**Background**

A supplier of educational toys to a large retail chain needs a programmable drawing robot for children of six and over. The child enters points on a grid of keys, and the robot rolls over a sheet of paper and joins them with a marker line. The chain reviews the range every year and counts returns, so ordinary misuse must not break the toy.

**Goals**

- Enter drawings on 5 x 5 keys, at least 11 mm apart from centre to centre, each worked with 5 N or less.
- Start, cancel, and a choice of off, draw and play. In play it answers a clap or a puff of breath with movement, sound and lit eyes.
- Draw at 60 mm/s or more on fresh cells.
- Draw sharp corners. A 100 mm square should close within 5 mm.
- Keep line lengths true as each cell falls from 1.5 to 1.1 V.
- Press the nib on the paper with 0.1 to 0.5 N, also where the sheet lies 1 mm high or low.

**Constraints**

- 60,000 a year.
- At most 150 mm in each direction with the marker fitted, and 400 g with marker and cells.
- Supply: three AA cells, 4.5 V.
- Marker, supplied: 8 g, 135 mm long, barrel 12 mm; its shoulder lies 28 mm above the tip, over a 9.5 mm nose. A child changes it without tools.
- Indoor use, on tables and floors, with dust and ink about.
- A child may force a wheel round by hand with 0.3 N m. Nothing may break.
- EN 71-1 and EN 62115, with five drops from 850 mm. The cells are reached only with a tool, and no fastener may come away from their cover.
- The maker is a toy firm with its own assembly lines and toolroom. Its regular suppliers cover textiles, printing, packaging, electronics, pressed and turned metal, wire goods, wood, castings, plastics and rubber.

## Design

**What the brief asks of the machine**

At the 400 g limit the robot weighs 3.9 N. If the wheels carry it all, each tyre grips with at most 2.0 N x 0.8 = 1.6 N, which is 0.035 N m at a 22 mm radius. That is the most a drive can use on paper. The 0.3 N m from a child's hand is nearly nine times that, and decides the strength of the drive.

**1. The marker stands on the axle line**

Two wheels, 109 mm apart, each have their own motor, with the marker midway between them. When the wheels turn against each other, the robot spins about the nib and the corner stays a point. With the marker 40 mm ahead of the axle, a quarter turn would draw a 63 mm arc. Steering like a car's, with one drive, cannot turn on the spot at all.

The three cells (69 g) lie crosswise behind the axle and load an 8 mm steel ball at the tail. A skid at the front hangs at least 0.8 mm over the paper and only catches a nose dive.

**2. A sprung tube carries the marker**

A marker that slides freely presses with its own 0.08 N, below the 0.1 N asked. A rigidly clamped one lifts the wheels or leaves the paper when the sheet is uneven. So the marker sits in an acetal tube that can sink 3 mm and rise 1.5 mm under a soft spring of 0.04 N/mm.

- At rest: 4.5 mm x 0.04 = 0.18 N, plus 0.12 N for the weight of marker and tube, makes 0.30 N.
- At the ends of the float: 0.18 N and 0.36 N.

Three fingers in the tube grip the barrel with an estimated 1 N, so the paper lifts marker and tube together.

**3. Worm gearing, 180:1**

A 130-size motor runs at about 6,000 rpm under load. A 24:1 worm stage, then 2.5:1 and 3:1 spur stages, bring the wheel to 33 rpm, or 77 mm/s. Spur gears alone at 3:1 a stage would need five stages, since 3⁴ is only 81. The worm's lead angle is 5.7 degrees, so it holds a stopped wheel at friction above about 0.1.

The motor gives 0.8 mN m at speed. Times 180 at about 30% efficiency, that is 0.043 N m at the wheel, against 0.035 needed. It stalls at 0.7 A, and its bridge carries 1 A.

The gears have module 0.5. Nylon and acetal alternate along the train, so that no gear runs on its own material. The two gears between worm and output gear turn on 2 mm steel pins. An ABS case round the train keeps out most of the lint that enters by the wheel slots. The two cases leave 23 mm between them for the marker tube, which is 15 mm across there.

**4. A clutch in the wheel takes the child's hand**

With a solid hub, 0.3 N m puts 33 N on the output gear's teeth: 33 / (3.5 x 0.5 x 0.3) = 63 MPa, more than moist nylon stands before it yields. Three acetal spring arms therefore drive the wheel through 24 notches in its rim. They should slip at about 0.12 N m, where the teeth see 13 N and 25 MPa. The two flanks of each notch slope at 15 and 52 degrees, because a pushed arm holds harder than a pulled one.

**5. Distance is counted, not timed**

Motor speed follows the cells: from 4.5 to 3.3 V, a timed line would shrink by a quarter or more. A four-vane disc on each motor shaft gives 4 x 180 = 720 counts a wheel turn, or 0.2 mm of line. One count between the wheels turns the robot by 0.2 / 109 rad, or 0.1 degree.

**6. Keys under one sheet of film**

Twenty-five loose caps would need 25 holes in the shell, open to ink and dust. One embossed polycarbonate film covers 25 low switches instead. At a pitch of 12.7 mm it measures 63 x 64.6 mm, and the sloping back of the shell has room for it. Each key stands 0.12 mm over its switch.

Start and cancel are two caps on the arch, with raised signs. The selector is a knob on the right flank over a bought slide switch with detents.

**7. Shells that close from below**

Face and rear shell are screwed together into one dome, which eight screws fix to the base together with two fenders. All the heads are underneath. Walls are 2 mm ABS. Lips on the base's rim stand 2 mm up behind the shells and hold the seams in line.

The battery door hooks in on one side and has one M2.5 screw on the other, in a brass insert. The screw's neck is 1.8 mm, and a lip in the door with a 2.2 mm hole keeps its thread from falling out.

**8. Wiring**

The battery's plug has a 2.5 mm pitch and those of the other wires 2 mm, so the cells cannot be plugged into a lamp or the speaker. A transistor guards against reversed cells, and a 1.1 A resettable fuse against a short. The keypad's ten lines run in a 160 mm flat cable. The dome's leads are 140 to 180 mm long, enough to plug them in while it rests 90 mm over the base.

**Making**

- Housing, buttons, selector knob, inner brackets, light mask, wheels and gear cases: injection-moulded ABS. At 60,000 a year moulds are the natural choice, and they ask for draft, even walls and rounded corners.
- Visor and eye lens: moulded polycarbonate; the lens has to pass light.
- Tube, clutch, caster cap, worm, middle gear and encoder disc: moulded acetal. Worm wheel and output gear: moulded nylon.
- Tyres and microphone boot: moulded TPE. The tyres are stretched over a bead on the rim.
- Battery contacts: stamped from 0.3 mm spring steel and nickel plated.
- Axles: cut from wire, pointed and knurled where hubs are pressed on.
- Keypad film: hot formed. Its spacer: die cut.
- Holder spring: coiled from stainless steel wire. Circuit boards: FR4.
- Bought: motors, speaker, microphone, switches, light barriers, connectors, flat cable, pins, ball, insert and screws.

**Assembly and service**

1. Press worms and discs on the motors, and output gears on the axles. Lay each train in its outer case, close it with three screws, and press on the wheel with its clutch.
2. Fit insert, caster, contacts, speaker, marker tube and spring to the base, then both drives and the main board.
3. Build the face with visor, lens, mask and eye board. Build the rear shell with buttons, selector and keypad, and screw the face to it.
4. Hold the dome 90 mm over the base, plug in its leads and test.
5. Lower it and drive its four screws, then set on the fenders and drive the other four.
6. Put in the cells, close the door, and push the marker home.

For repair, the same screws free the dome, and each drive comes out as a unit on two screws and a plug.

**Check against the brief**

- Size: met, 129 x 129 x 135 mm with the marker; 150 mm is allowed each way.
- Mass: met by estimate, 355 g of the 400 g allowed; to be weighed.
- Supply: met, three AA cells.
- Speed: 77 mm/s by calculation at 4.5 V, where 60 is asked; to be tested on fresh cells, whose voltage falls under load.
- Nib force and uneven paper: met by calculation with the marker home, 0.18 to 0.36 N over the whole float, inside the 0.1 to 0.5 N asked.
- Sharp corners and a closing square: to be tested. Gear backlash, clutch play and tyre diameter all count, and a fitted tyre measures 44.8 mm, not 44. Counted as 44, each corner would turn 1.6 degrees too far and the square would miss by 8 mm, so the software must count with the fitted size.
- Line length on weak cells: the count does not depend on voltage; to be tested at 3.3 V, close to the 3.0 V logic supply. Whether those 0.3 V cover the drop in regulator, fuse and leads while both motors start has to be worked out first; if not, the logic needs a lower voltage.
- Keys: spacing met, 12.7 mm against at least 11; force estimated at 3 to 4 N against at most 5, to be tested.
- Start, cancel and selector: met, two buttons and a three-position switch.
- Play mode: one microphone hears claps and breath, and drives, speaker and eyes give the answer; to be tested.
- Dust and ink: to be tested. Film covers the keys, but the wheel slots are open.
- Forced wheel: to be tested. The slip torque follows friction, by estimate from 0.07 to 0.16 N m; at the upper end the teeth see 18 N and 34 MPa.
- Drops and both standards: to be tested.
- Battery cover: tool needed, met. Screw kept on the cover: missed. A lip keeps the undone screw from falling out, but the thread is driven in through this lip and can be wound out the same way, so before release the screw needs a stop that does not unscrew, such as a ring on its neck.
- Marker change without tools: met in the hand; on the table the nib force is missed. It must be pushed home with the robot in the hand; on the table the paper stops it first, and it then rests on the nib by its own weight, 0.08 N, which is short of the 0.1 N asked. Before release, a light barrier must therefore watch the tube and keep start dead while the tube sits on its lower stop, as it does on the table until the marker is home; this costs one more sensor and its wires. Still to be worked out are a flag on the tube, which can turn in its guides, a holder for the barrier beside it, and a switching height between the stop, 3 mm down, and a sheet that lies 1 mm low.
- Volume: moulded and stamped parts suit 60,000 a year; mould cavities and assembly time are still to be worked out.

Use on tables is missed: there is no edge sensor, so the robot can drive off a table and fall on a child beside it. Before release it needs sensors that stop it at any edge, also while it turns on the spot. Still to be worked out are their number and places round the wheels and the tail ball, which swings 66 mm from the nib, their windows in the base, their wires and inputs, the distance in which the robot stops, and whether they see a dark table through dust. The model still lacks these edge sensors, the light barrier that watches the marker tube and the stop on the door's screw.

design.py (build123d, millimetres) builds the pieces and their assembly, and ends with product, the parts list, where each made piece names the folder of its shop programs. Its other words: bodies: what moves as one, the first standing still; joins: how the copies of a body hold; joints: a tree, each at 0 in the pose drawn; holds_by: the pair that keeps a setting, or hand, or load; lifted: off the floor for this move; stops: copies that meet at the end of a range; couples: gears, screws, belts and cables; rolls: how it runs on the floor; springs: their two ends; cables: drawn only; order: each copy with the way it comes from, and how far; show: about six seconds of the product at work; comes_out: pulls right out; slack: loose by nature, but captive; along: threaded on before the wire is fixed; yearly: how many are made in a year; spec: the ratings, loads, sizes and flows of such a product; turn: leaves its place by turning; drives: what moves each axis; tools: tool points with their payload. Part 1 of 3:

FILE: design.py
"""A programmable toy robot that draws with a felt-tip marker. The marker's tip is the origin, the face looks toward -y, its left is +x."""
import math
from functools import cache
from itertools import accumulate

from build123d import *

# ---- General ----
WALL, GAP, LINE_DEPTH, LINE_WIDTH = 2, 0.1, 0.3, 0.6
FLOOR_Z, SEAM_Z = 4.5, 12
FLOOR_TOP = FLOOR_Z + WALL
SIDES = (1, -1)
BIG_PILOT, BIG_CLEAR, BIG_BOSS = 2.1, 2.9, 5.2  # for 2.6 mm thread-forming screws
SMALL_PILOT, SMALL_CLEAR, SMALL_BOSS = 1.75, 2.4, 4.6  # for 2.2 mm thread-forming screws

# ---- Outer form ----
# Body, in level sections: z, half width, front y, rear y, fullness in front, fullness behind, swell of the rear flanks.
BODY_ROWS = [(3, 50, -44, 68, 2.4, 3.3, -3), (6.5, 53.3, -49, 72, 2.4, 3.55, -2.5), (10.5, 54.5, -51, 74, 2.4, 3.7, -2.3), (20, 54.9, -52.7, 73.75, 2.41, 3.7, -2.9),
             (30, 54.6, -53.4, 73.45, 2.45, 3.7, -2.85), (40, 53.6, -52.7, 73.05, 2.52, 3.7, -2.15), (50, 51.9, -50.2, 71.8, 2.6, 3.68, -0.95), (60, 49, -46, 67, 2.65, 3.5, 1),
             (70, 44, -40, 57, 2.6, 3.4, 3.8), (78, 36.5, -32, 43, 2.35, 3.3, 5.5), (83, 26.5, -23, 30, 2.1, 3, 5),
             (85.7, 15, -13.5, 16, 2, 2.6, 3), (86.7, 4, -4, 4, 2, 2, 0.5)]
# Fender: its side outline (y, z) at the body and at the side disc, and how far out (x) each blend of the two lies.
FENDER_ROOT = [(-25.5, 3), (-34.8, 12.5), (-33.2, 29), (-25.5, 45), (-11, 54.5), (5, 56.3), (23.5, 51.7), (38, 41.3), (46.7, 25), (49, 12), (42, 3)]
FENDER_FLANK = [(-12, 6), (-13.5, 12.5), (-13, 22), (-10, 32), (-3, 37.3), (5, 38.7), (14.5, 35.7), (22, 28), (26, 19), (27.5, 12), (26.5, 6)]
FENDER_ROWS = [(38, 1.03), (46, 1), (52, 0.97), (56.5, 0.86), (59.7, 0.58), (61, 0.27), (61.5, 0), (61.9, -0.35)]


def blend(rows, steps, count):
    """count rows at even steps, on smooth curves that pass through the given rows and never overshoot them."""
    rates = [[(v - u) / h for u, v in zip(a, b)] for a, b, h in zip(rows, rows[1:], steps)]
    slopes = [rates[0], *([2 * p * q / (p + q) if p * q > 0 else 0 for p, q in zip(a, b)] for a, b in zip(rates, rates[1:])), rates[-1]]
    out = []
    for i in range(count):
        s, k = i * sum(steps) / (count - 1), 0
        while k < len(steps) - 1 and s > steps[k]:
            s, k = s - steps[k], k + 1
        t, h = s / steps[k], steps[k]
        out.append([(1 + 2 * t) * (1 - t) ** 2 * a + t * (1 - t) ** 2 * h * p + t * t * (3 - 2 * t) * b + t * t * (t - 1) * h * q
                    for a, b, p, q in zip(rows[k], rows[k + 1], slopes[k], slopes[k + 1])])
    return out


def body_rows(count):
    return blend(BODY_ROWS, [math.dist(a[:3], b[:3]) ** 0.7 for a, b in zip(BODY_ROWS, BODY_ROWS[1:])], count)


def body_grid(levels=25, around=32):
    grid = []
    for z, half, front, rear, full_front, full_rear, swell in body_rows(levels):
        ring = []
        for k in range(around):
            c, s = math.cos(2 * math.pi * k / around), math.sin(2 * math.pi * k / around)
            n, depth = (full_rear, rear) if s > 0 else (full_front, -front)
            r = (abs(c) ** n + abs(s) ** n) ** (-1 / n)
            wide = half + swell * math.sin(min(2.5 * math.asin(max(s, 0)), math.pi / 2)) ** 2
            ring.append(Vector(wide * r * c, depth * r * s, z))
        grid.append(ring)
    return grid


def fender_grid(levels=15, around=21):
    root, flank = (Edge.make_spline([(0, y, z) for y, z in line], parameters=list(range(len(line)))) for line in (FENDER_ROOT, FENDER_FLANK))
    spots = [[Vector(e.geom_adaptor().Value(k * (len(FENDER_ROOT) - 1) / (around - 1))) for k in range(around)] for e in (root, flank)]
    return [[Vector(x, 0, 0) + b + (a - b) * f for a, b in zip(*spots)] for x, f in blend(FENDER_ROWS, [1] * (len(FENDER_ROWS) - 1), levels)]


def inset_grid(grid, inset, closed, axis):
    """Each point moved inward along the surface's normal; the first and last sections stay flat."""
    out, n = [], len(grid[0])
    for i, ring in enumerate(grid):
        moved = []
        for k, p in enumerate(ring):
            along = ring[(k + 1) % n] - ring[k - 1] if closed else ring[min(k + 1, n - 1)] - ring[max(k - 1, 0)]
            across = grid[min(i + 1, len(grid) - 1)][k] - grid[max(i - 1, 0)][k]
            moved.append(p - along.cross(across).normalized() * (inset if closed else -inset))
        if i in (0, len(grid) - 1):
            level = sum(p.dot(axis) for p in moved) / n
            moved = [p + axis * (level - p.dot(axis)) for p in moved]
        out.append(moved)
    return out


@cache
def body(inset=0.0):
    """The egg of the body, or the room that lies inset under its skin."""
    rings = inset_grid(body_grid(), inset, True, Vector(0, 0, 1))
    wires = []
    for ring in rings:
        half = len(ring) // 2
        ways = [(ring[1] - ring[-1]) / 2, (ring[half + 1] - ring[half - 1]) / 2]
        wires.append(Wire([Edge.make_spline(points, way, parameters=list(range(half + 1)), scale=False)
                           for points, way in ((ring[:half + 1], ways), (ring[half:] + ring[:1], ways[::-1]))]))
    return Solid.make_loft(wires)


@cache
def fender(inset=0.0):
    """The left fender's bulge, down to the floor of the base."""
    rings = inset_grid(fender_grid(), inset, False, Vector(1, 0, 0))
    return Solid.make_loft([Wire([Edge.make_spline(ring, parameters=list(range(len(ring)))), Edge.make_line(ring[-1], ring[0])]) for ring in rings])

# ---- Base ----
SIDE_SEAM = [(-25, SEAM_Z), (-17.5, 13), (-13.8, 18), (-12, 25), (-9.7, 32), (-5, 37.3), (3, 40), (10, 39.6), (17.5, 36.6), (28, 28), (36.5, 19), (41.5, 13.7), (46, SEAM_Z)]
CHIN_SEAM = [(0, 31.4), (7.5, 30), (13.5, 25.6), (17.7, 19.5), (20.7, 14), (24, SEAM_Z)]
CHIN_SLOTS, CHIN_SLOT_WIDTH = [(8.7, 23.4, 25.3), (8.5, 19.6, 21.4), (3.3, 17.7, 18.2)], 1.3  # half length, height of the ends, height of the middle
CHIN_LINE = [(-20, 7.6), (-9, 12.5), (0, 14), (9, 12.5), (20, 7.6)]
PLATE, PLATE_X = [(-7.6, FLOOR_Z), (-7.3, 16), (-6.6, 25), (-4, 32), (2.5, 36), (9, 35.4), (15.6, 31.2), (22, 20.5), (29.5, FLOOR_Z)], 62.9
PLATE_BLEND, TAIL_PAD, TAIL_PAD_Y, TAIL_PAD_Z, DIMPLE = 1.6, 24, 75.5, (7, 11.2), (12.2, 4.6, 0.5)  # the dimple behind the marker: y, diameter, depth
DISC_AT, DISC_PROFILE = (5.6, 24.7), [(8.6, 0), (8, 0.6), (4.6, 0.6), (3.9, 1.4), (3.1, 1.4), (2.2, 0.6), (0, 0.9)]  # radius, height
WELL_ROOM = [(36, -26.5), (51, -26.5), (55.3, -24), (58, -18.5), (58.8, -12), (58.8, 25), (57, 33), (53.5, 39), (49, 41.5), (36, 41.5)]
WELL_RIM = [(36, -32.5), (51, -32.3), (56, -29.3), (58.6, -22), (59.1, -12), (59.1, 25), (57.4, 35.5), (54.3, 42.5), (49.5, 46.3), (36, 46.3)]
SLOT_LENGTH, SLOT_WIDTH, GUARD_DROP, GUARD_CHORD = 35, 7.6, 1.5, 23
SKID_Y, SKID_D, SKID_LIFT = -40, 9.6, 0.8
BALL_D, CASTER_Y, CASTER_RING, CASTER_RING_Z = 8, 66.2, 11.2, 1.9
CAP_SCREW_X, CAP_Z, CAP_THICK = 9, 12.5, 1.6
FACE_SCREW, FENDER_SCREWS, REAR_SCREW = (32, -36, 0), [(51.3, -26.2, 0), (51, 34.5, 13)], (22, 65.5, 26)  # x, y and the height of the hollow post under each
SCREW_SEAT_Z, SPIGOT_Z = 9, 11.1
SCREW_WELL, SCREW_POST = 5.4, 8
MARKER_WELL = 13.4
# Lips on the base's rim stand up behind the face, both ends of the fenders and the rear shell. Their points lie on the inside of these walls
LIPS = [[(23, -46.4), (25.5, -45.5), (28, -44.5)], [(36, -39.8), (39.5, -37), (43.1, -32.9)], [(48.2, -32.4), (51, -32.1), (53, -31.5)],
        [(54.5, 45), (53, 45.8), (50.4, 46.5)], [(46.5, 49.4), (45.5, 52.4), (42, 59.5), (37, 65.1), (30, 68.8)]]
LIP_THICK, LIP_HEIGHT, LIP_PLAY = 1, 2, 0.15

# ---- Battery bay for three AA cells, IEC LR6, 14.5 x 50.5 at most ----
CELL_D, CELL_LENGTH, CELL_PITCH, CELL_Y, CELL_Z = 14.3, 50.3, 14.7, 37.7, 14
BAY_WALL, BAY_HALF_X, BAY_HALF_Y, BAY_ROOF, BAY_TOP = 1.4, 26.8, 22.2, 21.4, 23
CELL_WAYS = ((-1, 1), (0, -1), (1, 1))  # each cell's row, and the side of its plus pole
PLUS_STOP_X, MINUS_STOP_X, CELL_STOP_Z = 24.3, 25.45, 17.8  # ledges that stop a knocked cell before it overbends a tongue
DOOR_HALF_X, DOOR_HALF_Y, DOOR_THICK, DOOR_PLAY = 33.5, 22.5, 1.9, 0.25
DOOR_SCREW, DOOR_EAR, SCOOP = (-37.3, CELL_Y), 11, (3, 11.2, 1.5)  # the scoop for a fingernail: distance from the screw, diameter, depth
DOOR_TABS_Y, DOOR_TAB_WIDTH, HOOK_REACH, HOOK_PLAY, DECK_Z = (CELL_Y - 13, CELL_Y + 13), 8, 2, 0.2, FLOOR_TOP + 1.6
DOOR_THREAD, DOOR_PITCH, DOOR_SCREW_LENGTH, NECK_D, NECK_LENGTH = 2.5, 0.45, 10, 1.8, 5.5  # captive screw M2.5
DOOR_SEAT_Z, DOOR_LIP_D, DOOR_LIP_THICK = 7.2, 2.2, 1.2  # the lip is narrower than the thread, and keeps the screw by its neck
INSERT_D, INSERT_PITCH, INSERT_LENGTH, INSERT_HOLE, INSERT_Z = 4.5, 0.5, 6, 4, 13.2  # self-tapping brass insert for the door's screw
CONTACT_X, CONTACT_THICK, CONTACT_SLOT, CONTACT_WIDTH, CONTACT_BOTTOM = 28.2, 0.3, 0.45, 12.4, 6.6
TONGUE_WIDTH, TONGUE_TIP, TONGUE_ROOT, TONGUE_LENGTH, TONGUE_ANGLE, TONGUE_RADIUS, TONGUE_GAP = 4, 2, 2, 7.6, 22, 1.2, 2
CONTACT_HEIGHT, TAG_WIDTH, TAG_HEIGHT, CONTACT_PLAY, BARB = BAY_ROOF - CONTACT_BOTTOM, 3, 4.2, 0.15, 0.28
TAG_HOLE, TAG_HOLE_AT, TONGUE_FREE = 1.2, CONTACT_HEIGHT + TAG_HEIGHT - 1.3, 10  # without a cell, the tongue stands so many degrees further out

# ---- Face ----
FACE_BACK_Y = -5.6
TIE_SCREW, TIE_EAR = (40.5, -2, 66), (6.2, 1.5)  # two ears of the face are screwed up to the arch: the screw's place; the ear's width and thickness
SIDE_OPENING = [(-30.5, 0), (-29.5, 28), (-22.5, 42.5), (-10, 50.5), (5, 52), (22, 48), (35.5, 39), (43.5, 24), (46, 10), (46.5, 0)]
VISOR_EDGE = [(0, -39, 70.7), (3.5, -38.2, 71.6), (9.6, -35, 74.6), (16.5, -31, 76.9), (23, -27.5, 77.4), (29.5, -25.5, 75.8), (35.3, -27.5, 70.5), (37.3, -33.5, 62.5),
              (34.8, -40.8, 53.2), (30, -46, 46.9), (23.7, -49, 42), (15.5, -51.2, 39), (7.5, -52.3, 37.6), (0, -52.6, 37.2)]
VISOR_APEX, VISOR_SINK, VISOR_LAND_Y = (0, 12, 46), 0.3, -25.3  # the visor's seat tapers toward this point
VISOR_BACK, VISOR_BOSS, VISOR_PILOT, VISOR_GRIP = 2.5, 4.4, 1.85, 5.5  # its back lies so far under the skin; two hollow bosses stand on it
BEZEL_TOP = [(19, 88), (25, 82.3), (32.5, 77.5), (37.7, 71.7), (40.5, 65.8), (41.8, 60)]
BEZEL_NOTCH = [(39.8, 60.9), (38.4, 55.2), (35.1, 49.4)]
BEZEL_FOOT, BEZEL_RISE = [(36.6, 47.6), (30.6, 41.2), (21.6, 36.3), (9, 33.5), (0, 33)], 0.35
CHEEK_LINE = [(25.2, 11), (25.1, 20.5), (26.9, 27), (31.7, 32), (38.4, 37.7), (44, 44), (45.3, 46.3)]  # x, z
CHEEK_FLANK = [(-33.8, 45.6), (-28.1, 51), (-22.5, 58), (-18.9, 65), (-15.5, 70.5), (-12, 74.3), (-8.5, 76.3)]  # the same line further up: y, z
HORN_TIP, HORN_WAY, HORN_R = (31.4, -11.6, 82), (0.6, 0, 0.8), 3.1
EYE_AT, EYE_HALF, EYE_BAND, EYE_LEAN, EYE_SPLIT = (20, 58.5), (7.1, 9.1), 2.2, 22, 1
MASK_Y, MASK_THICK, MASK_SCREW, VISOR_SCREWS = -30, 1.5, (37, 45), [(52, 18), (64.5, 12)]  # the visor's screws: height and length
EYE_BOARD, EYE_BOARD_Z = (54, 19, 1.2), 58.3
EYE_BOARD_Y = MASK_Y + MASK_THICK + EYE_BOARD[2]
VISOR_BOSSES = [(0, EYE_BOARD_Y - length + VISOR_GRIP, z) for z, length in VISOR_SCREWS]

# ---- Rear shell, arch and keypad ----
ARCH_RISE, ARCH_FRONT_Y, ARCH_FLARE, ARCH_REAR_Y, ARCH_FOOT_Z, ARCH_NOTCH_Z, ARCH_LINE_X = 2, -7.4, 0.13, 6.3, 52.5, 48, 35
LAP_Y, LAP_CLEAR = 3.5, 0.45  # ahead of this the arch laps over the face
CROWN, CROWN_RISE = [(0, -22), (8, -20.7), (15.7, -16.3), (19.8, -12), (22, -6.5)], 1.75
CROWN_LINE = [(0, -12.6), (7, -12.3), (12.5, -13.6), (16.8, -17)]
PORT_Y, MIC_PORT, MIC_CONE = -12.4, 1.6, 4.2
MIC_Y = -13.2
COLLAR_R, COLLAR_TAIL, COLLAR_CORNER, COLLAR_Z, COLLAR_BORE = 9.8, (12.3, 8.7), 5, 90, 13.2  # the tail slopes from its foot to its top
BUTTON_X, BUTTON_SIZE, BUTTON_RISE, BUTTON_TRAVEL = 20, (15.4, 7.6), 3.5, 0.3
TOP_BOARD_Z, TOP_BOARD_THICK, TOP_SCREW_X, TACT_HEIGHT = 75, 1.6, 33, 5
TOP_BOARD, TOP_BOARD_BAR = (28, 31), 7.6  # its middle, and the width of its bar
BUTTON_FLANGE, BUTTON_PLAY = 1.2, 0.4  # the play over the flange keeps the shell from holding a switch down
BUTTON_WALL, BUTTON_STEM, BUTTON_CORNER, FLANGE_CORNER, WINDOW_LEAD = 1.2, 1, 0.5, 0.4, 0.25  # the window's lead-in clears the radius on the flange
BUTTON_SEAT_Z = TOP_BOARD_Z + TACT_HEIGHT + BUTTON_FLANGE + BUTTON_PLAY
KEY_CENTRE, KEY_SLOPE, KEY_PITCH, KEY_D, KEY_RIM, KEYS = (0, 41.4, 63.7), 31, 12.7, 11.2, 0.7, 5
PAD_SIZE, PAD_R, PAD_THICK = (63, 64.6), 4.5, 0.27  # the thinnest film that the former takes
FRAME_HALF, FRAME_V, FRAME_R, FRAME_STEP, SHOULDER_SLOPE = 36.3, (-34.8, 41), 9, 0.6, 8  # the frame round the keypad, and the fall of the shell beside it
KEY_RECESS, KEY_BOARD_THICK, SPACER_THICK, SPACER_HOLE, TAIL_V = 3, 1, 1.5, (6, 5, 0.6), -6.35
RECESS_WALL, RECESS_CORNERS, SHELL_CORNER = 1.7, (0.4, 1.3), 0.8  # radii beside the keypad's board and under it, and in the shell's inside corners
KEY_SWITCH_HEIGHT, SOLDER, KEY_PLAY = 2, 0.06, 0.12  # each switch stands up into its key: 0.25 of stroke and 3 to 4 N close it
KEY_RISE = SOLDER + KEY_SWITCH_HEIGHT + KEY_PLAY - SPACER_THICK
PANEL_LINE = [(6.8, 76.5), (15, 74), (25, 69.2), (37, 62.1), (49, 54), (57, 45.5), (58.5, 38), (55, 33.7), (49, 33.8), (42, 36.5)]
OVAL_AT, OVAL_SIZE = (25.3, 60.5), (21, 12.5)
LEVER_AT, LEVER_X, LEVER_TRAVEL, KNOB_D, KNOB_RING, KNOB_X = (30.5, 58.4), -41.2, 10, 9.2, 4.6, -53
LEVER_PLATE, SWITCH_BODY, SWITCH_KNOB = (31, 10.6, 1.3), (22, 6.4, 6.5), 4
SWITCH_TAGS, SWITCH_POLES = {"off": -7, "common": -2.5, "draw": 2.5, "play": 7}, {"supply": -1.2, "mode": 1.2}
BRACKET_X, BRACKET_WALL, BRACKET_SCREWS = -39.5, 1.4, [(-32, 10.5, 65.5), (-31, 51, 46)]
BRACKET = [(7, 63.6), (7, 67), (17, 71.5), (47, 54), (54.5, 47.5), (54.5, 44.1), (44, 44.1), (14, 61.5)]
BRACKET_EARS, BRACKET_RIB = (10, 3), [(40, 51), (47.4, 44.6), (48.4, 45.7), (41, 52.1)]

# ---- Fenders ----
FENDER_LINES = [[(-37, 18.3), (-29, 16.3), (-12, 15.4)], [(-36, 31), (-28, 27.9), (-10, 24.5)], [(-21, 46.2), (-6, 33.3)], [(3.2, 57), (3.2, 38)],
                [(25.2, 51), (16.3, 35)], [(38.5, 42), (27, 26.5)], [(49, 29.5), (43.7, 26.8), (35.5, 17.5)]]
RIDGE_X, RIDGE_Y, RIDGE_RISE = 55.4, (-22.5, 37.5), 0.5
FENDER_GATE = (44.2, 34.5, 29.5)  # end of the stub on the rear lug through which it is filled

# ---- Wheels and drives ----
WHEEL_D, WHEEL_WIDTH, TRACK, RIM_D, BEAD = 44, 6, 109, 39, (0.7, 1.8)
AXLE_Z = WHEEL_D / 2
AXLE_D, AXLE_LENGTH, AXLE_POINT, AXLE_X, BEARING_D, HUB_D, HUB_LENGTH = 3, 40, 0.3, 17, 7, 5.4, 11
WEB_SPAN, WHEEL_BOSS, NOTCHES, NOTCH_R, NOTCH_DEPTH = (-1.5, 0.1), (8.4, -9.2), 24, 17.4, 0.8  # the boss: diameter and end
ARMS, ARM_R, ARM_ANGLE, ARM_PRELOAD, STAR_Z = 3, (14.9, 16.3), 50, 0.35, 0.3  # the clutch's spring arms
SPOKE_WIDTH = (4.4, 2.6)  # at the hub and at the arm; a stiff spoke keeps a pushed arm from digging in
PUSHED_FLANK, PULLED_FLANK = 15, 52  # a pushed arm holds harder than a pulled one; these slopes make it slip alike both ways
PRESS_FIT, RUNNING, TYRE_STRETCH = 0.05, 0.2, 0.45  # interference of pressed hubs; play of moulded bores; the tyre's radius is so much under the rim's
FITTED_TYRE_D, TYRE_ROOM = math.sqrt(WHEEL_D ** 2 + RIM_D ** 2 - (RIM_D - 2 * TYRE_STRETCH) ** 2), 1.1  # the stretched tyre, and its clearance in the fender
MODULE, WORM_WHEEL_TEETH, PINION_TEETH, MIDDLE_TEETH, OUTPUT_TEETH, SHIFT, BACKLASH = 0.5, 24, 12, 30, 36, 0.3, 0.06
WORM_PITCH_D, WORM_LENGTH, WORM_THIN, WORM_COLLAR = 5, 9, 0.08, (4.6, 1.8)
RATIO = WORM_WHEEL_TEETH * MIDDLE_TEETH / PINION_TEETH * OUTPUT_TEETH / PINION_TEETH
MOTOR_X, MOTOR_Y, MOTOR_SHAFT, SHAFT_D, TRAIN_ANGLE = 20.5, -1.2, 17.8, 2, 145  # the cases part on the motor's axis
FIRST_CENTRES, SECOND_CENTRES = MODULE * (PINION_TEETH + MIDDLE_TEETH) / 2, MODULE * (PINION_TEETH + OUTPUT_TEETH) / 2
MIDDLE_ANGLE = TRAIN_ANGLE + 2 * math.degrees(math.asin(FIRST_CENTRES / 2 / SECOND_CENTRES))
FIRST_AT, MIDDLE_AT = ((SECOND_CENTRES * math.cos(math.radians(a)), AXLE_Z + SECOND_CENTRES * math.sin(math.radians(a))) for a in (TRAIN_ANGLE, MIDDLE_ANGLE))
MOTOR_Z = FIRST_AT[1] + (MODULE * WORM_WHEEL_TEETH + WORM_PITCH_D) / 2
PIN_D, PIN_LENGTH, FIRST_PIN_U, MIDDLE_PIN_U = 2, 16, -5.5, -1.9
FIRST_SPAN, MIDDLE_SPAN, OUTPUT_SPAN, END_PLAY = (-1.8, 1.8, 6.6), (3.2, 6.2), (8.2, 11.7), 0.2  # faces of the gears, outward from the parting
THRUST, PIN_COLLAR, AXLE_COLLAR = 0.6, 3.4, 5.8  # the gears' outer faces run on collars of this height and these diameters, and their gates pass clear of them
VANE_Y, VANE_D, VANES = -17.5, 13, 4
CASE_WALL, CASE_SHALLOW, CASE_DEEP, CASE_BOTTOM, CASE_TOP = 1.4, 7.6, OUTPUT_SPAN[1] + END_PLAY + THRUST, 9.9, MOTOR_Z + 10.2
CASE_DRAFT, CASE_CORNER, WEB_CORNER = 0.65, 0.6, 0.5  # radii inside; the outside has one wall more
MOTOR_NOTCH, WIRE_NOTCH, NOTCH_LEAN = (16, 5.1), (4, 5), 5  # width at the floor, and depth; the sides lean, since the mould's halves shut on each other there
CASE_LOW = [(-22, 15), (-16.5, CASE_BOTTOM), (5, CASE_BOTTOM), (10.3, 15), (10.3, MOTOR_Z - 10.2)]
CASE_ROOM = [*CASE_LOW, (24.1, MOTOR_Z - 10.2), (24.1, CASE_TOP), (-22, CASE_TOP)]
CASE_GEAR_ROOM = [*CASE_LOW, (5, 32.6), (-22, 32.6)]
CASE_SCREWS, CASE_EAR = [(-22, 9.6), (10.3, 9.7), (3, CASE_TOP + 3.9)], 3
FOOT_X, FOOT_SCREWS_Y, FOOT_Z, FOOT_THICK, BEARING_END_X = 39.5, (-14, 6.5), 14, 2, 45
SENSOR_BOARD, SENSOR_BOARD_Y = (14.6, 12.4, 1.6), -15.5

# ---- Marker, speaker and main board ----
MARKER_D, MARKER_SHOULDER, MARKER_TOP, MARKER_SEAT_D, PLUG_FLUTES = 12, 28, 130.5, 9.5, 12
# The marker's tube floats between the well and the collar. With their weight, its spring puts 0.3 N on the nib
HOLDER_SINK, HOLDER_LIFT, TUBE_Z, TUBE_FLANGE = 3, 1.5, (26.8, 84.5), (18, 57.4, 58.8)  # the flange: diameter, underside, top
TUBE_SLOT, PAD_GRIP, PAD_WIDTH, PAD_LENGTH = 27, 0.7, 2.4, 1.6  # three long fingers, whose pads hold the barrel with about 1 N
SLOT_FOOT, SLOT_TOP, SLOT_ANGLE = 4.4, 1.2, 90  # the slots between them taper, so that the mould shuts at over 3 degrees
SPRING_WIRE, SPRING_D, SPRING_COILS, SPRING_FREE, SPRING_FITTED = 0.7, 17.4, 11, 26.5, 22  # 0.04 N/mm
WELL_TOP, WELL_CUP, COLLAR_STOP_Z, SPRING_SEAT_Z = TUBE_Z[0] - HOLDER_SINK, (15.5, 6), TUBE_Z[1] + HOLDER_LIFT, TUBE_FLANGE[2] + SPRING_FITTED
GUIDE_D = MARKER_D + 0.3  # the land in the collar in which the barrel slides
SPEAKER_D, SPEAKER_THICK, SPEAKER_Y, SPEAKER_Z, CLAMP_X, CLAMP_Z, CLAMP_THICK = 28, 5, -42, 22, 18.6, 27, 1.6
MAIN_BOARD, MAIN_Y, MAIN_Z, MAIN_SCREWS = (72, 32, 1.6), 44.2, 29, [(-21, 0), (21, 0)]
# JST connectors by series: pitch, the socket's length beyond its pins, its width and height, and the height with the plug in
SERIES = {"PH": (2, 3.9, 4.5, 6, 8), "XH": (2.5, 4.9, 5.75, 7, 9.8)}
SERIES_AMPS, SERIES_GRAMS = {"PH": 2, "XH": 3}, {"PH": 0.05, "XH": 0.1}  # for each way
PLUGS = {"Drive": ("PH", 5), "Signal": ("PH", 4), "Pair": ("PH", 2), "Battery": ("XH", 2)}  # series and ways; the battery's plug fits no other socket
# Sockets on the main board: kind, x, y from the board's middle
SOCKETS = {"left drive": ("Drive", 26.5, -12), "right drive": ("Drive", -26.5, -12), "top": ("Signal", 12.5, -12), "eyes": ("Pair", 1.5, -12), "speaker": ("Pair", -8, -12),
           "battery": ("Battery", 30, 12), "selector": ("Signal", -28, 12)}
TAIL_SOCKET = (0, 12)
# Rows of wire holes on the small boards: middle and angle
WIRE_PITCH, WIRE_D = 3.6, 0.9
EYE_WIRES, TOP_WIRES, SENSOR_WIRES = ((16, 1), 68), ((8.8, -10.2), 55), ((0, 3.2), 0)


# ---- Small helpers ----
def mirrored(half):
    """A half outline from the centre line, continued on the other side."""
    return [(-p[0], *p[1:]) for p in half[:0:-1]] + list(half)


def outline(*runs):
    """A flat face bounded by smooth runs of points, with straight lines from one run to the next."""
    edges = [Edge.make_spline(run) if len(run) > 2 else Edge.make_line(*run) for run in runs if len(run) > 1]
    links = [Edge.make_line(a[-1], b[0]) for a, b in zip(runs, runs[1:] + runs[:1]) if math.dist(a[-1], b[0]) > 1e-6]
    return Face(Wire(edges + links))


def eased(points, start, end):
    """A smooth line through the points that leaves and arrives in the given directions."""
    lengths = [0, *accumulate(math.dist(a, b) for a, b in zip(points, points[1:]))]
    return Edge.make_spline(points, [start, end], parameters=lengths, scale=False)


def polygon(points):
    return Face(Wire.make_polygon(points))


def beside(points, offset):
    """The line that runs beside these points, to their left."""
    out = []
    for k, p in enumerate(points):
        a, b = points[max(k - 1, 0)], points[min(k + 1, len(points) - 1)]
        out.append((p[0] - offset * (b[1] - a[1]) / math.dist(a, b), p[1] + offset * (b[0] - a[0]) / math.dist(a, b)))
    return out


def ribbon(points, width=LINE_WIDTH):
    return outline(beside(points, width / 2), beside(points, -width / 2)[::-1])


def rounded(length, width, radius, at=(0, 0), angle=0):
    with BuildSketch() as sketch:
        with Locations(at):
            if radius >= width / 2:
                SlotOverall(length, width, rotation=angle)
            else:
                RectangleRounded(length, width, radius, rotation=angle)
    return sketch.sketch.face()


def grown(points, by):
    """A polygon, drawn anticlockwise, with every side moved outward."""
    out = []
    for a, p, b in zip(points[-1:] + points[:-1], points, points[1:] + points[:1]):
        n, m = (Vector(v[1] - u[1], u[0] - v[0]).normalized() for u, v in ((a, p), (p, b)))
        out.append(tuple(Vector(*p) + (n + m) * (by / (1 + n.dot(m))))[:2])
    return out


def along_x(face, x0, x1):
    return Solid.extrude(Plane.YZ.offset(x0) * face, (x1 - x0, 0, 0))


def along_y(face, y0, y1):
    return Solid.extrude(Plane.XZ.offset(-y0) * face, (0, y1 - y0, 0))


def along_z(face, z0, z1):
    return Solid.extrude(Plane.XY.offset(z0) * face, (0, 0, z1 - z0))


def ruled(*faces):
    return Solid.make_loft([face.outer_wire() for face in faces], ruled=True)


def brick(x, y, z):
    return Solid.make_box(abs(x[1] - x[0]), abs(y[1] - y[0]), abs(z[1] - z[0]), Plane((min(x), min(y), min(z))))


def post(tip, way, d, length, draft=0.7):
    """A round boss or hole that is d across at its tip and widens by its draft over its length."""
    plane = Plane(tip, z_dir=way)
    return Solid.make_cone(d / 2, d / 2 + length * math.tan(math.radians(draft)), length, plane) if draft else Solid.make_cylinder(d / 2, length, plane)


def pilot(mouth, way, d, depth):
    """A cored hole for a thread-forming screw, d across at half its depth."""
    return post(Vector(mouth) + Vector(way) * depth, -Vector(way), d - depth / 100, depth + 1, 0.6)


def rib(x, y, tip_z, root_z, draft=0.7):
    """An upright block of this size at its tip, which widens toward its root."""
    corners = [(min(x), min(y)), (max(x), min(y)), (max(x), max(y)), (min(x), max(y))]
    return ruled(Pos(Z=tip_z) * polygon(corners), Pos(Z=root_z) * polygon(grown(corners, abs(root_z - tip_z) * math.tan(math.radians(draft)))))


def spun(profile, plane=Plane.XY):
    """A profile of (radius, height), turned about the plane's z axis."""
    return plane * Solid.revolve(polygon([(r, 0, z) for r, z in profile]), 360, Axis.Z)


def dome(at, d, height, way):
    """The ball whose cap stands on this place, d across and so high."""
    radius = (d ** 2 / 4 + height ** 2) / 2 / height
    return Pos(Vector(at) + Vector(way) * (height - radius)) * Solid.make_sphere(radius)


def other_side(shape):
    return shape.mirror(Plane.YZ)


def both_sides(*shapes):
    return [*shapes, *map(other_side, shapes)]


UP, DOWN, FORWARD, BACKWARD, LEFT, RIGHT = (0, 0, 1), (0, 0, -1), (0, -1, 0), (0, 1, 0), (1, 0, 0), (-1, 0, 0)
SLOPE = Vector(0, -math.cos(math.radians(KEY_SLOPE)), math.sin(math.radians(KEY_SLOPE)))  # up the keypad, and up the lever's slot
KEYPAD = Plane(KEY_CENTRE, x_dir=RIGHT, z_dir=Vector(RIGHT).cross(SLOPE))
KEY_SPOTS = [((i - KEYS // 2) * KEY_PITCH, (KEYS // 2 - j) * KEY_PITCH) for j in range(KEYS) for i in range(KEYS)]


# ---- Where the shells part ----
def below_seam(lift=0.0):
    """All that lies under the seam along the base's rim and over its side discs."""
    line = beside(SIDE_SEAM, lift)
    line[0], line[-1] = (line[0][0], SEAM_Z + lift), (line[-1][0], SEAM_Z + lift)
    arc = eased(line, (1, 0), (1, 0))
    return along_x(Face(Wire([arc, *Wire.make_polygon([line[-1], (110, SEAM_Z + lift), (110, -30), (-90, -30), (-90, SEAM_Z + lift), line[0]], close=False).edges()])), -100, 100)


def chin(lift=0.0):
    line = beside(mirrored(CHIN_SEAM), lift)
    return along_y(outline([(line[0][0] - 2, SEAM_Z - 0.7), *line[1:-1], (line[-1][0] + 2, SEAM_Z - 0.7)], [(27, 9), (-27, 9)]), -90, -38)


def side_opening(grow=0.0):
    return along_x(polygon(grown(SIDE_OPENING[::-1], grow)), -100, 100)


def visor_seat(grow=0.0):
    """The tapering window in which the visor lies."""
    apex, half = Vector(VISOR_APEX), []
    for point in VISOR_EDGE:
        ray = Vector(point) - apex
        half.append((ray.X / -ray.Y * 50, ray.Z / -ray.Y * 50))
    ring = half + [(-x, z) for x, z in half[-2:0:-1]]
    ring = beside(ring[-1:] + ring + ring[:1], grow)[1:-1]
    return Solid.make_loft([Wire([Edge.make_spline([apex + Vector(x, -50, z) * k for x, z in ring], periodic=True)]) for k in (0.45, 1.5)], ruled=True)


def arch(grow=0.0, foot=ARCH_FOOT_Z):
    """The band over the body, with its sloping front and upright rear."""
    half = [(row[1], row[0]) for row in body_rows(30) if row[0] > ARCH_NOTCH_Z - 4][::-1][1::2]
    line = mirrored([(0, BODY_ROWS[-1][0]), *half[1:]])
    top = BODY_ROWS[-1][0]
    wires = []
    for y, flare, rise in ((ARCH_FRONT_Y - grow, ARCH_FLARE, 0.9), (ARCH_FRONT_Y + 1.5 - grow, ARCH_FLARE, ARCH_RISE - 0.1), (ARCH_REAR_Y - 1.3 + grow, 0, ARCH_RISE), (ARCH_REAR_Y + grow, 0, 0.7)):
        points = [(x, y - flare * (top - z), z) for x, z in beside(line, rise + grow)]
        wires.append(Wire([Edge.make_spline(points, parameters=list(range(len(points)))), Edge.make_line(points[-1], points[0])]))
    return Solid.make_loft(wires, ruled=True) & brick((-70, 70), (-30, 30), (foot, 100))


def crown_plan(inset=0.0):
    return outline(beside(mirrored(CROWN), inset), [(21 - inset, 0), (inset - 21, 0)])


def eye(grow=0.0):
    """The left eye's oval."""
    return Pos(*EYE_AT) * Rot(Z=-EYE_LEAN) * Face(Wire([Edge.make_ellipse(EYE_HALF[0] + grow, EYE_HALF[1] + grow)]))


def eye_arcs(grow=0.0):
    """The four arcs of the two split rings; they narrow toward the front by their draft."""
    ends = [(Plane.XZ.offset(-y), grow + more) for y, more in ((-55, -0.13), (-29, 0.13))]
    ring = ruled(*(plane * eye(by) for plane, by in ends)) - ruled(*(plane * eye(-EYE_BAND - by) for plane, by in ends))
    split = ruled(*(plane * Pos(*EYE_AT) * Rot(Z=-EYE_LEAN) * Face.make_rect(30, EYE_SPLIT - 2 * by) for plane, by in ends))
    return both_sides(*(ring - split).solids())


def key_recess(grow=0.0, corner=0.0):
    """The keypad's recess; its upper wall stands upright, and corner is the radius round its floor."""
    def level(depth):
        top, foot = PAD_SIZE[1] / 2 + 0.4 + grow * 1.2 - 0.64 * depth, PAD_SIZE[1] / 2 + 0.2 + grow
        return KEYPAD.offset(-depth) * rounded(PAD_SIZE[0] + 0.6 + 2 * grow - 0.05 * depth, top + foot, PAD_R + grow, (0, (top - foot) / 2))
    recess = ruled(level(KEY_RECESS + grow), level(-1))
    return recess.fillet(corner, recess.faces().sort_by(Axis(KEY_CENTRE, KEYPAD.z_dir))[0].edges()) if corner else recess


def over_keypad(depth=0.0):
    return KEYPAD * brick((-70, 70), (-70, 70), (-depth, 40))


def over_shoulders(depth=0.0):
    """All that lies over the shell as it falls away from the keypad's frame."""
    level, fall = -FRAME_STEP - depth, 30 * math.tan(math.radians(SHOULDER_SLOPE))
    return KEYPAD * along_y(polygon([(-FRAME_HALF, level), (FRAME_HALF, level), (FRAME_HALF + 30, level - fall), (70, 40), (-70, 40), (-FRAME_HALF - 30, level - fall)]), -70, 70)


def key_frame():
    """The raised frame round the keypad; its sides and its foot slope outward."""
    def level(depth):
        foot, top = FRAME_V[0] - 0.8 * depth, FRAME_V[1]
        return KEYPAD.offset(-depth) * rounded(2 * FRAME_HALF + 0.6 * depth, top - foot, FRAME_R, (0, (top + foot) / 2))
    return ruled(level(7), level(-1))


def lever_slot(grow, x):
    return Plane.YZ.offset(x) * rounded(LEVER_TRAVEL + KNOB_D + 0.4 + 2 * grow, KNOB_D + 0.4 + 2 * grow, 20, LEVER_AT, -KEY_SLOPE)


def button_plan(grow=0.0):
    return rounded(BUTTON_SIZE[0] + 2 * grow, BUTTON_SIZE[1] + 2 * grow, 1 + grow, (BUTTON_X, 0))


def wheel_well(grow=0.0):
    """The room inside the base's left bulge."""
    return ruled(Pos(Z=FLOOR_TOP - grow) * polygon(grown(WELL_ROOM, grow)), Pos(Z=SEAM_Z) * polygon(grown(WELL_RIM, grow)), Pos(Z=48) * polygon(grown(WELL_RIM, 0.45 + grow)))


def bay_block(grow=0.0):
    return rib((-CONTACT_X - BAY_WALL - grow, CONTACT_X + BAY_WALL + grow), (CELL_Y - BAY_HALF_Y - BAY_WALL - grow, CELL_Y + BAY_HALF_Y + BAY_WALL + grow), BAY_TOP + grow, FLOOR_Z + 1)


def tab_windows(grow=0.0):
    """The windows beside the bay, through which the door's tabs hook over the floor."""
    half = DOOR_TAB_WIDTH / 2 + 0.4 + grow
    return [rib((CONTACT_X + BAY_WALL + 0.25 - grow, DOOR_HALF_X + HOOK_REACH + 0.4 + grow), (y - half, y + half), FLOOR_TOP - grow, DECK_Z + 1) for y in DOOR_TABS_Y]


def tag_hole(side, y):
    """The way of an end contact's tag through the bay's roof."""
    return brick((side * (CONTACT_X - 1.2), side * CONTACT_X), (y - TAG_WIDTH / 2 - 0.3, y + TAG_WIDTH / 2 + 0.3), (BAY_ROOF - 0.5, BAY_TOP + 1))


def door_plan(grow=0.0):
    return (rounded(2 * (DOOR_HALF_X + grow), 2 * (DOOR_HALF_Y + grow), 2 + grow, (0, CELL_Y)) + rounded(2 * (DOOR_EAR + grow), DOOR_EAR + 2 * grow, 20, (DOOR_SCREW[0] + DOOR_EAR / 2, CELL_Y))).face()


DOOR_AXIS, CASTER_AXIS = Plane((*DOOR_SCREW, 0)), Plane((0, CASTER_Y, 0))
# Contacts: side, y of the middle, cells that it spans
CONTACT_SEATS = [(1, CELL_Y - CELL_PITCH, 1), (1, CELL_Y + CELL_PITCH / 2, 2), (-1, CELL_Y + CELL_PITCH, 1), (-1, CELL_Y - CELL_PITCH / 2, 2)]
HOUSING_SCREWS = [(s * x, y, rise) for x, y, rise in (FACE_SCREW, *FENDER_SCREWS, REAR_SCREW) for s in SIDES]


# ---- Housing ----
def chin_slots():
    slots = []
    for half, ends, middle in CHIN_SLOTS:
        with BuildSketch() as sketch:
            SlotArc(Edge.make_three_point_arc((-half, ends), (0, middle), (half, ends)), CHIN_SLOT_WIDTH)
        slots.append(along_y(sketch.sketch.face(), -60, -47))
    return slots


def lip_band(points, z, outer, inner, longer):
    """A level section of a lip, between two distances from the shell's wall."""
    ends = [tuple(Vector(a) + (Vector(a) - Vector(b)).normalized() * longer)[:2] for a, b in (points[:2], points[:-3:-1])]
    line = [ends[0], *points[1:-1], ends[1]]
    return Pos(Z=z) * outline(beside(line, outer), beside(line, inner)[::-1])

def make_base():
    floor = brick((-80, 80), (-80, 90), (FLOOR_Z, 60))
    back = LIP_PLAY + LIP_THICK
    with BuildPart() as part:
        add(body())
        add(along_y(ribbon(CHIN_LINE), -60, -40) - body(LINE_DEPTH), mode=Mode.SUBTRACT)
        add(both_sides(fender()))
        add(below_seam() + chin(), mode=Mode.INTERSECT)
        add(floor, mode=Mode.INTERSECT)
        # side plates with their fixed discs, and the pad at the tail
        plate = ruled(*(Plane.YZ.offset(x) * outline([(y, max(z, FLOOR_Z)) if 0 < k < len(PLATE) - 1 else (y, FLOOR_Z) for k, (y, z) in enumerate(beside(PLATE, by))])
                        for x, by in ((58.5, 0.9), (PLATE_X, -0.3))))
        plate = plate.fillet(PLATE_BLEND, [plate.edges().filter_by(Axis.Y).sort_by(Axis.X)[-1]])
        add(both_sides(plate, spun([(0, -0.5), (DISC_PROFILE[0][0] + 0.5, -0.5), *DISC_PROFILE[1:]], Plane((PLATE_X, *DISC_AT), z_dir=LEFT))))
        add(ruled(*(Pos(Z=z) * rounded(TAIL_PAD - 2 * less, 8, 1.5, (0, TAIL_PAD_Y - 4 - less)) for z, less in zip(TAIL_PAD_Z, (0.6, 0)))))
        # the room inside leaves the roots of the lips, and reaches into the pad
        roots = [ruled(lip_band(line, FLOOR_Z + 1, -1, back + 0.2, 0.25), lip_band(line, SEAM_Z, -1, back + 0.08, 0.15)) for line in LIPS]
        room = (body(WALL) & brick((-50, 50), (-80, 90), (FLOOR_TOP, 60))) + both_sides(wheel_well())
        add([room - both_sides(*roots), rib((2 - TAIL_PAD / 2, TAIL_PAD / 2 - 2), (69, TAIL_PAD_Y - 3.1), TAIL_PAD_Z[0] + 1.7, SEAM_Z + 1)], mode=Mode.SUBTRACT)
        add(both_sides(*(ruled(lip_band(line, SEAM_Z - 0.5, LIP_PLAY - 0.03, back, 0), lip_band(line, SEAM_Z + LIP_HEIGHT, LIP_PLAY + 0.15, back - 0.03, -0.3)) for line in LIPS)))
        add(chin_slots(), mode=Mode.SUBTRACT)
        # wheel slots between their guards
        for side in SIDES:
            guard = Face(Wire([Edge.make_three_point_arc((-GUARD_CHORD / 2 - 1, FLOOR_Z + 0.3), (0, FLOOR_Z - GUARD_DROP), (GUARD_CHORD / 2 + 1, FLOOR_Z + 0.3)),
                               Edge.make_line((GUARD_CHORD / 2 + 1, FLOOR_Z + 0.3), (-GUARD_CHORD / 2 - 1, FLOOR_Z + 0.3))]))
            add(along_x(guard, side * (TRACK - SLOT_WIDTH - 3) / 2, side * (TRACK + SLOT_WIDTH + 3) / 2))
            add(brick((side * (TRACK - SLOT_WIDTH) / 2, side * (TRACK + SLOT_WIDTH) / 2), (-SLOT_LENGTH / 2, SLOT_LENGTH / 2), (0, FLOOR_TOP + 1)), mode=Mode.SUBTRACT)
        # front skid, hollow, and the ring of the caster
        add(dome((0, SKID_Y, FLOOR_Z), SKID_D, FLOOR_Z - SKID_LIFT, DOWN) & brick((-9, 9), (-60, 0), (0, FLOOR_Z + 0.5)))
        add(spun([(0, 2.6), (1.4, 2.8), (2.6, 4.2), (2.9, FLOOR_TOP + 1), (0, FLOOR_TOP + 1)], Plane((0, SKID_Y, 0))), mode=Mode.SUBTRACT)
        ring, ball = CASTER_RING / 2, BALL_D / 2
        add(spun([(0, CASTER_RING_Z), (ring - 0.9, CASTER_RING_Z), (ring - 0.15, CASTER_RING_Z + 0.7), (ring, FLOOR_TOP - 0.2), (0, FLOOR_TOP - 0.2)], CASTER_AXIS))
        # bosses, posts and ribs
        add([post((x, y, SEAM_Z + rise), DOWN, SCREW_POST, SEAM_Z + rise - FLOOR_TOP + 0.5) for x, y, rise in HOUSING_SCREWS])
        add([bay_block(), along_z(rounded(2 * DOOR_HALF_X + 3.4, 2 * DOOR_HALF_Y + 3.4, 3, (0, CELL_Y)), FLOOR_TOP - 0.5, DECK_Z),
             spun([(0, FLOOR_TOP - 0.5), (9.2, FLOOR_TOP - 0.5), (7.2, DECK_Z), (5.95, DECK_Z), (5.9, 10), (4.55, 11.2), (4.4, INSERT_Z + INSERT_LENGTH + 2.6), (0, INSERT_Z + INSERT_LENGTH + 2.6)], DOOR_AXIS)])
        cup_top = WELL_TOP + WELL_CUP[1]
        add(post((0, 0, cup_top), DOWN, WELL_CUP[0] + 2.1, cup_top - FLOOR_TOP + 0.5, 0.55))
        add(both_sides(*(post((FOOT_X, y, FOOT_Z), DOWN, BIG_BOSS, FOOT_Z - FLOOR_Z - 1) for y in FOOT_SCREWS_Y), post((CAP_SCREW_X, CASTER_Y, CAP_Z), DOWN, SMALL_BOSS, CAP_Z - FLOOR_TOP + 0.5),
                       rib((MOTOR_X - 1.9, MOTOR_X - 0.7), (-14, 3), CASE_BOTTOM - CASE_WALL, FLOOR_Z + 1)))
        add([post((x, MAIN_Y + y, MAIN_Z), DOWN, SMALL_BOSS, MAIN_Z - BAY_ROOF - 0.5) for x, y in MAIN_SCREWS])
        add([rib((-5, 5), (MAIN_Y + y - 0.6, MAIN_Y + y + 0.6), MAIN_Z, BAY_ROOF + 0.5) for y in (-7, 15)])
        reach = SPEAKER_D / 2
        add(both_sides(post((CLAMP_X, SPEAKER_Y, CLAMP_Z), DOWN, SMALL_BOSS, CLAMP_Z - FLOOR_TOP + 0.5),
                       rib((reach + 0.3, reach + 2.6), (SPEAKER_Y - 0.6, SPEAKER_Y + 0.6), CLAMP_Z - 1, FLOOR_TOP - 0.5),
                       *(rib((reach - 3.5, reach + 1), (SPEAKER_Y + s * (SPEAKER_THICK / 2 + 0.25), SPEAKER_Y + s * (SPEAKER_THICK / 2 + 1.35)), CLAMP_Z - 1, FLOOR_TOP - 0.5) for s in SIDES),
                       rib((5, 9), (SPEAKER_Y - 0.6, SPEAKER_Y + 0.6), 12, FLOOR_TOP - 0.5) - post((0, SPEAKER_Y - 5, SPEAKER_Z), BACKWARD, SPEAKER_D, 10, 0)))
        # battery bay, door rebate and contact slots
        ledges = [rib((s * x, s * (CONTACT_X + 0.5)), (CELL_Y + k * CELL_PITCH - 3, CELL_Y + k * CELL_PITCH + 3), CELL_STOP_Z, BAY_TOP)
                  for k, plus in CELL_WAYS for s, x in ((plus, PLUS_STOP_X), (-plus, MINUS_STOP_X))]
        add([rib((-BAY_HALF_X, BAY_HALF_X), (CELL_Y - BAY_HALF_Y, CELL_Y + BAY_HALF_Y), BAY_ROOF, 0) - ledges, along_z(door_plan(DOOR_PLAY), 0, FLOOR_Z + DOOR_THICK)], mode=Mode.SUBTRACT)
        for side, y, cells in CONTACT_SEATS:
            half = (CONTACT_WIDTH + (cells - 1) * CELL_PITCH) / 2
            add(rib((side * (CONTACT_X - CONTACT_SLOT), side * CONTACT_X), (y - half - 0.05, y + half + 0.05), BAY_ROOF, FLOOR_Z + 1, 0.55), mode=Mode.SUBTRACT)
            add(rib((side * 25, side * (CONTACT_X - 0.2)), (y - half + 1.2, y + half - 1.2), BAY_ROOF, FLOOR_Z + 1) - ledges, mode=Mode.SUBTRACT)
            if cells == 1:
                add(tag_hole(side, y), mode=Mode.SUBTRACT)
        add([*tab_windows(), *(Pos(Z=-0.5) * window & along_z(door_plan(DOOR_PLAY), 0, DECK_Z) for window in tab_windows())], mode=Mode.SUBTRACT)
        # the scoop beside the door's ear, and the dimple behind the marker
        add([dome((DOOR_SCREW[0] - SCOOP[0], CELL_Y, FLOOR_Z), *SCOOP[1:], UP), dome((0, DIMPLE[0], FLOOR_Z), *DIMPLE[1:], UP)], mode=Mode.SUBTRACT)
        # room for the door's boss, and over it the insert's blind hole
        add([spun([(0, FLOOR_Z), (4.5, FLOOR_Z), (4.45, 8.8), (3.2, 9.8), (3.1, INSERT_Z), (0, INSERT_Z)], DOOR_AXIS), pilot((*DOOR_SCREW, INSERT_Z), UP, INSERT_HOLE, INSERT_LENGTH + 1)], mode=Mode.SUBTRACT)
        # the caster's socket is narrower than the ball at its mouth
        add(spun([(0, 0), (ball - 0.45, 0), (ball - 0.45, CASTER_RING_Z), (ball - 0.05, 2.8), (ball + 0.15, ball), (ball + 0.25, DECK_Z + 1), (0, DECK_Z + 1)], CASTER_AXIS), mode=Mode.SUBTRACT)
        # marker well with the cup for the tube's foot, screw wells and pilot holes
        add([post((0, 0, WELL_TOP - 1.6), DOWN, MARKER_WELL - 0.5, WELL_TOP), post((0, 0, WELL_TOP - 3), UP, MARKER_SEAT_D + RUNNING, 5, 0),
             spun([(0, WELL_TOP - 0.5), (4.8, WELL_TOP - 0.5), (5.4, WELL_TOP + 0.1), (0, WELL_TOP + 0.1)]), post((0, 0, WELL_TOP), UP, WELL_CUP[0], WELL_CUP[1] + 1)], mode=Mode.SUBTRACT)
        for x, y, rise in HOUSING_SCREWS:
            add([post((x, y, SCREW_SEAT_Z + rise), DOWN, SCREW_WELL, SCREW_SEAT_Z + rise), post((x, y, SCREW_SEAT_Z + rise - 1), UP, BIG_CLEAR, 4, 0),
                 post((x, y, SPIGOT_Z + rise), UP, BIG_BOSS + 0.2, 1.2, 25)], mode=Mode.SUBTRACT)
        add(both_sides(*(pilot((FOOT_X, y, FOOT_Z), DOWN, BIG_PILOT, 7) for y in FOOT_SCREWS_Y), pilot((CLAMP_X, SPEAKER_Y, CLAMP_Z), DOWN, SMALL_PILOT, 6),
                       pilot((CAP_SCREW_X, CASTER_Y, CAP_Z), DOWN, SMALL_PILOT, 6)), mode=Mode.SUBTRACT)
        add([pilot((x, MAIN_Y + y, MAIN_Z), DOWN, SMALL_PILOT, 6) for x, y in MAIN_SCREWS], mode=Mode.SUBTRACT)
    return part.part


def make_battery_door():
    top, lip_top = FLOOR_Z + DOOR_THICK, DOOR_SEAT_Z + DOOR_LIP_THICK
    with BuildPart() as part:
        add(along_z(door_plan(), FLOOR_Z, top))
        # the boss on the ear bears on the insert; the undone screw's thread lies inside it, behind the lip
        add(spun([(0, top - 0.5), (4.1, top - 0.5), (4.05, lip_top), (2.85, lip_top + 1), (2.75, INSERT_Z), (0, INSERT_Z)], DOOR_AXIS))
        add([post((*DOOR_SCREW, DOOR_SEAT_Z), DOWN, SCREW_WELL, 4), post((*DOOR_SCREW, top), UP, DOOR_LIP_D, 3, 0), post((*DOOR_SCREW, lip_top), UP, BIG_CLEAR, 6)], mode=Mode.SUBTRACT)
        # two tabs that hook over the floor, and ribs that hold the cells up
        edge, tip, under = DOOR_HALF_X, DOOR_HALF_X + HOOK_REACH, FLOOR_TOP + HOOK_PLAY
        hook = polygon([(edge, top - 0.5), (edge - 1.8, top - 0.5), (edge - 1.5, under + 1.3), (tip - 0.6, under + 1.3), (tip, under + 0.7), (tip, under), (edge, under)])
        add([along_y(hook, y - DOOR_TAB_WIDTH / 2, y + DOOR_TAB_WIDTH / 2) for y in DOOR_TABS_Y])
        add(both_sides(*(rib((14, 15.2), (CELL_Y + s * CELL_PITCH / 2 - 3, CELL_Y + s * CELL_PITCH / 2 + 3), top + 1.4, top - 0.5) for s in SIDES)))
    return part.part


def make_caster_cap():
    """A bridge over the caster's socket; the ball runs under the end of its hollow stem."""
    with BuildPart() as part:
        with BuildSketch():
            SlotOverall(2 * CAP_SCREW_X + 7, 7.4)
            with Locations((CAP_SCREW_X, 0), (-CAP_SCREW_X, 0)):
                Circle(SMALL_CLEAR / 2, mode=Mode.SUBTRACT)
        extrude(amount=CAP_THICK)
        add(post((0, 0, BALL_D - CAP_Z), UP, 6.4, CAP_Z - BALL_D + 0.5, 1))
        add(post((0, 0, BALL_D - CAP_Z + CAP_THICK), UP, 3.4, CAP_Z, 1), mode=Mode.SUBTRACT)
    return part.part


def horn(grow=0.0):
    plane = Plane(HORN_TIP, z_dir=HORN_WAY)
    r = HORN_R + grow
    tip = Edge.make_three_point_arc((0, 0, r), (r * 0.6, 0, r * 0.8), (r, 0, 0))
    return plane * Solid.revolve(Face(Wire([tip, *Wire.make_polygon([(r, 0, 0), (r + 0.3, 0, -5), (0, 0, -5), (0, 0, r)], close=False).edges()])), 360, Axis.Z)


def tie_ear():
    """A thin shelf on the face's left wall, which reaches back under the arch."""
    (x, y, z), (width, thick) = TIE_SCREW, TIE_EAR
    corners = [(x - width / 2, z - thick), (50, z - thick), (50, z), (x - width / 2, z)]
    return ruled(*(Plane.XZ.offset(-at) * polygon(grown(corners, (y - at) * math.tan(math.radians(0.55)))) for at in (y + width / 2, -34)))


def make_face():
    def other(run):
        return [(-x, z) for x, z in run[::-1]]

    bezel = outline(BEZEL_TOP, BEZEL_NOTCH, BEZEL_FOOT[:-1] + other(BEZEL_FOOT), other(BEZEL_NOTCH), other(BEZEL_TOP))
    with BuildPart() as part:
        add(body())
        add(brick((-70, 70), (-70, FACE_BACK_Y), (SEAM_Z + GAP, 95)), mode=Mode.INTERSECT)
        add(body(-BEZEL_RISE) & along_y(bezel, -70, FACE_BACK_Y))
        for line in (along_y(ribbon(CHEEK_LINE), -70, -25), along_x(ribbon(CHEEK_FLANK), 34, 60)):
            add(both_sides(line - body(LINE_DEPTH)), mode=Mode.SUBTRACT)
        add(both_sides(horn()))
        # the room inside leaves two lugs for the base's screws, two bosses for the light mask and the roots of the ears
        x, y, _ = FACE_SCREW
        lug = ruled(*(Plane.XZ.offset(-at) * polygon([(x - half, SEAM_Z - 1), (x + half, SEAM_Z - 1), (x + half, top), (x - half, top)]) for at, half, top in ((y + 2.8, 2.8, 19), (-55, 3.1, 19.3))))
        add(body(WALL) - both_sides(lug, post((MASK_SCREW[0], MASK_Y, MASK_SCREW[1]), FORWARD, SMALL_BOSS, 18, 1.5), tie_ear()), mode=Mode.SUBTRACT)
        add(both_sides(tie_ear() & body(WALL - 0.6) & brick((0, 70), (FACE_BACK_Y - 0.5, 10), (0, 95))))
        add([visor_seat(), chin(GAP), side_opening(), along_z(crown_plan(2.8), 78, 95)], mode=Mode.SUBTRACT)
        add(both_sides(post((x, y, SPIGOT_Z), UP, BIG_BOSS, 2.5)))
        add(both_sides(pilot((x, y, SPIGOT_Z), UP, BIG_PILOT, 7), pilot((MASK_SCREW[0], MASK_Y, MASK_SCREW[1]), FORWARD, SMALL_PILOT, 6),
                       post(Vector(TIE_SCREW) + Vector(UP), DOWN, SMALL_CLEAR, 4, 0)), mode=Mode.SUBTRACT)
    return part.part


def make_visor():
    with BuildPart() as part:
        add(body(VISOR_SINK))
        add(visor_seat(-0.03), mode=Mode.INTERSECT)
        # two short bosses, cored down to the wall
        add(body(VISOR_BACK) - [post(at, FORWARD, VISOR_BOSS, 12, 0.55) - pilot(at, FORWARD, VISOR_PILOT - 0.05, 12) for at in VISOR_BOSSES], mode=Mode.SUBTRACT)
        add(eye_arcs(GAP), mode=Mode.SUBTRACT)
        add(brick((-50, 50), (VISOR_LAND_Y, 0), (30, 90)), mode=Mode.SUBTRACT)  # a flat for the gate behind each wing
    return part.part


def make_eye_lens():
    """One light guide for both eyes; its four arcs stand in the visor's windows."""
    with BuildPart() as part:
        add(both_sides(along_y(eye(1.6), -60, -30)) + [brick((-15, 15), (-60, -30), (EYE_AT[1] - 2.5, EYE_AT[1] + 2.5))])
        add(body(VISOR_BACK + 0.03), mode=Mode.INTERSECT)
        add([arc & body(VISOR_SINK) for arc in eye_arcs()])
        add(body(VISOR_BACK + 1.3), mode=Mode.SUBTRACT)
    return part.part


def make_light_mask():
    back = MASK_Y + MASK_THICK
    half = [(0, 48), (26, 46), (35, 42), (39, 42), (40.2, 45.5), (31, 57), (30, 65), (24, 69.5), (0, 68)]
    with BuildPart() as part:
        add(both_sides(ruled(Plane.XZ.offset(-MASK_Y - 0.5) * eye(1.3), Plane.XZ.offset(52) * eye(1))))
        add(body(VISOR_BACK + 1.33), mode=Mode.INTERSECT)
        add(along_y(polygon(half + [(-x, z) for x, z in half[-2:0:-1]]), MASK_Y, back))
        add(both_sides(ruled(Plane.XZ.offset(-back - 1) * eye(-0.45), Plane.XZ.offset(53) * eye(-0.1)), post((MASK_SCREW[0], back + 1, MASK_SCREW[1]), FORWARD, SMALL_CLEAR, 3, 0)), mode=Mode.SUBTRACT)
        # two sleeves reach forward to the visor's bosses
        add([post(at, BACKWARD, SMALL_CLEAR + 2.4, MASK_Y + 0.5 - at[1]) for at in VISOR_BOSSES])
        add([post(at, BACKWARD, SMALL_CLEAR, back + 1 - at[1]) for at in VISOR_BOSSES], mode=Mode.SUBTRACT)
    return part.part
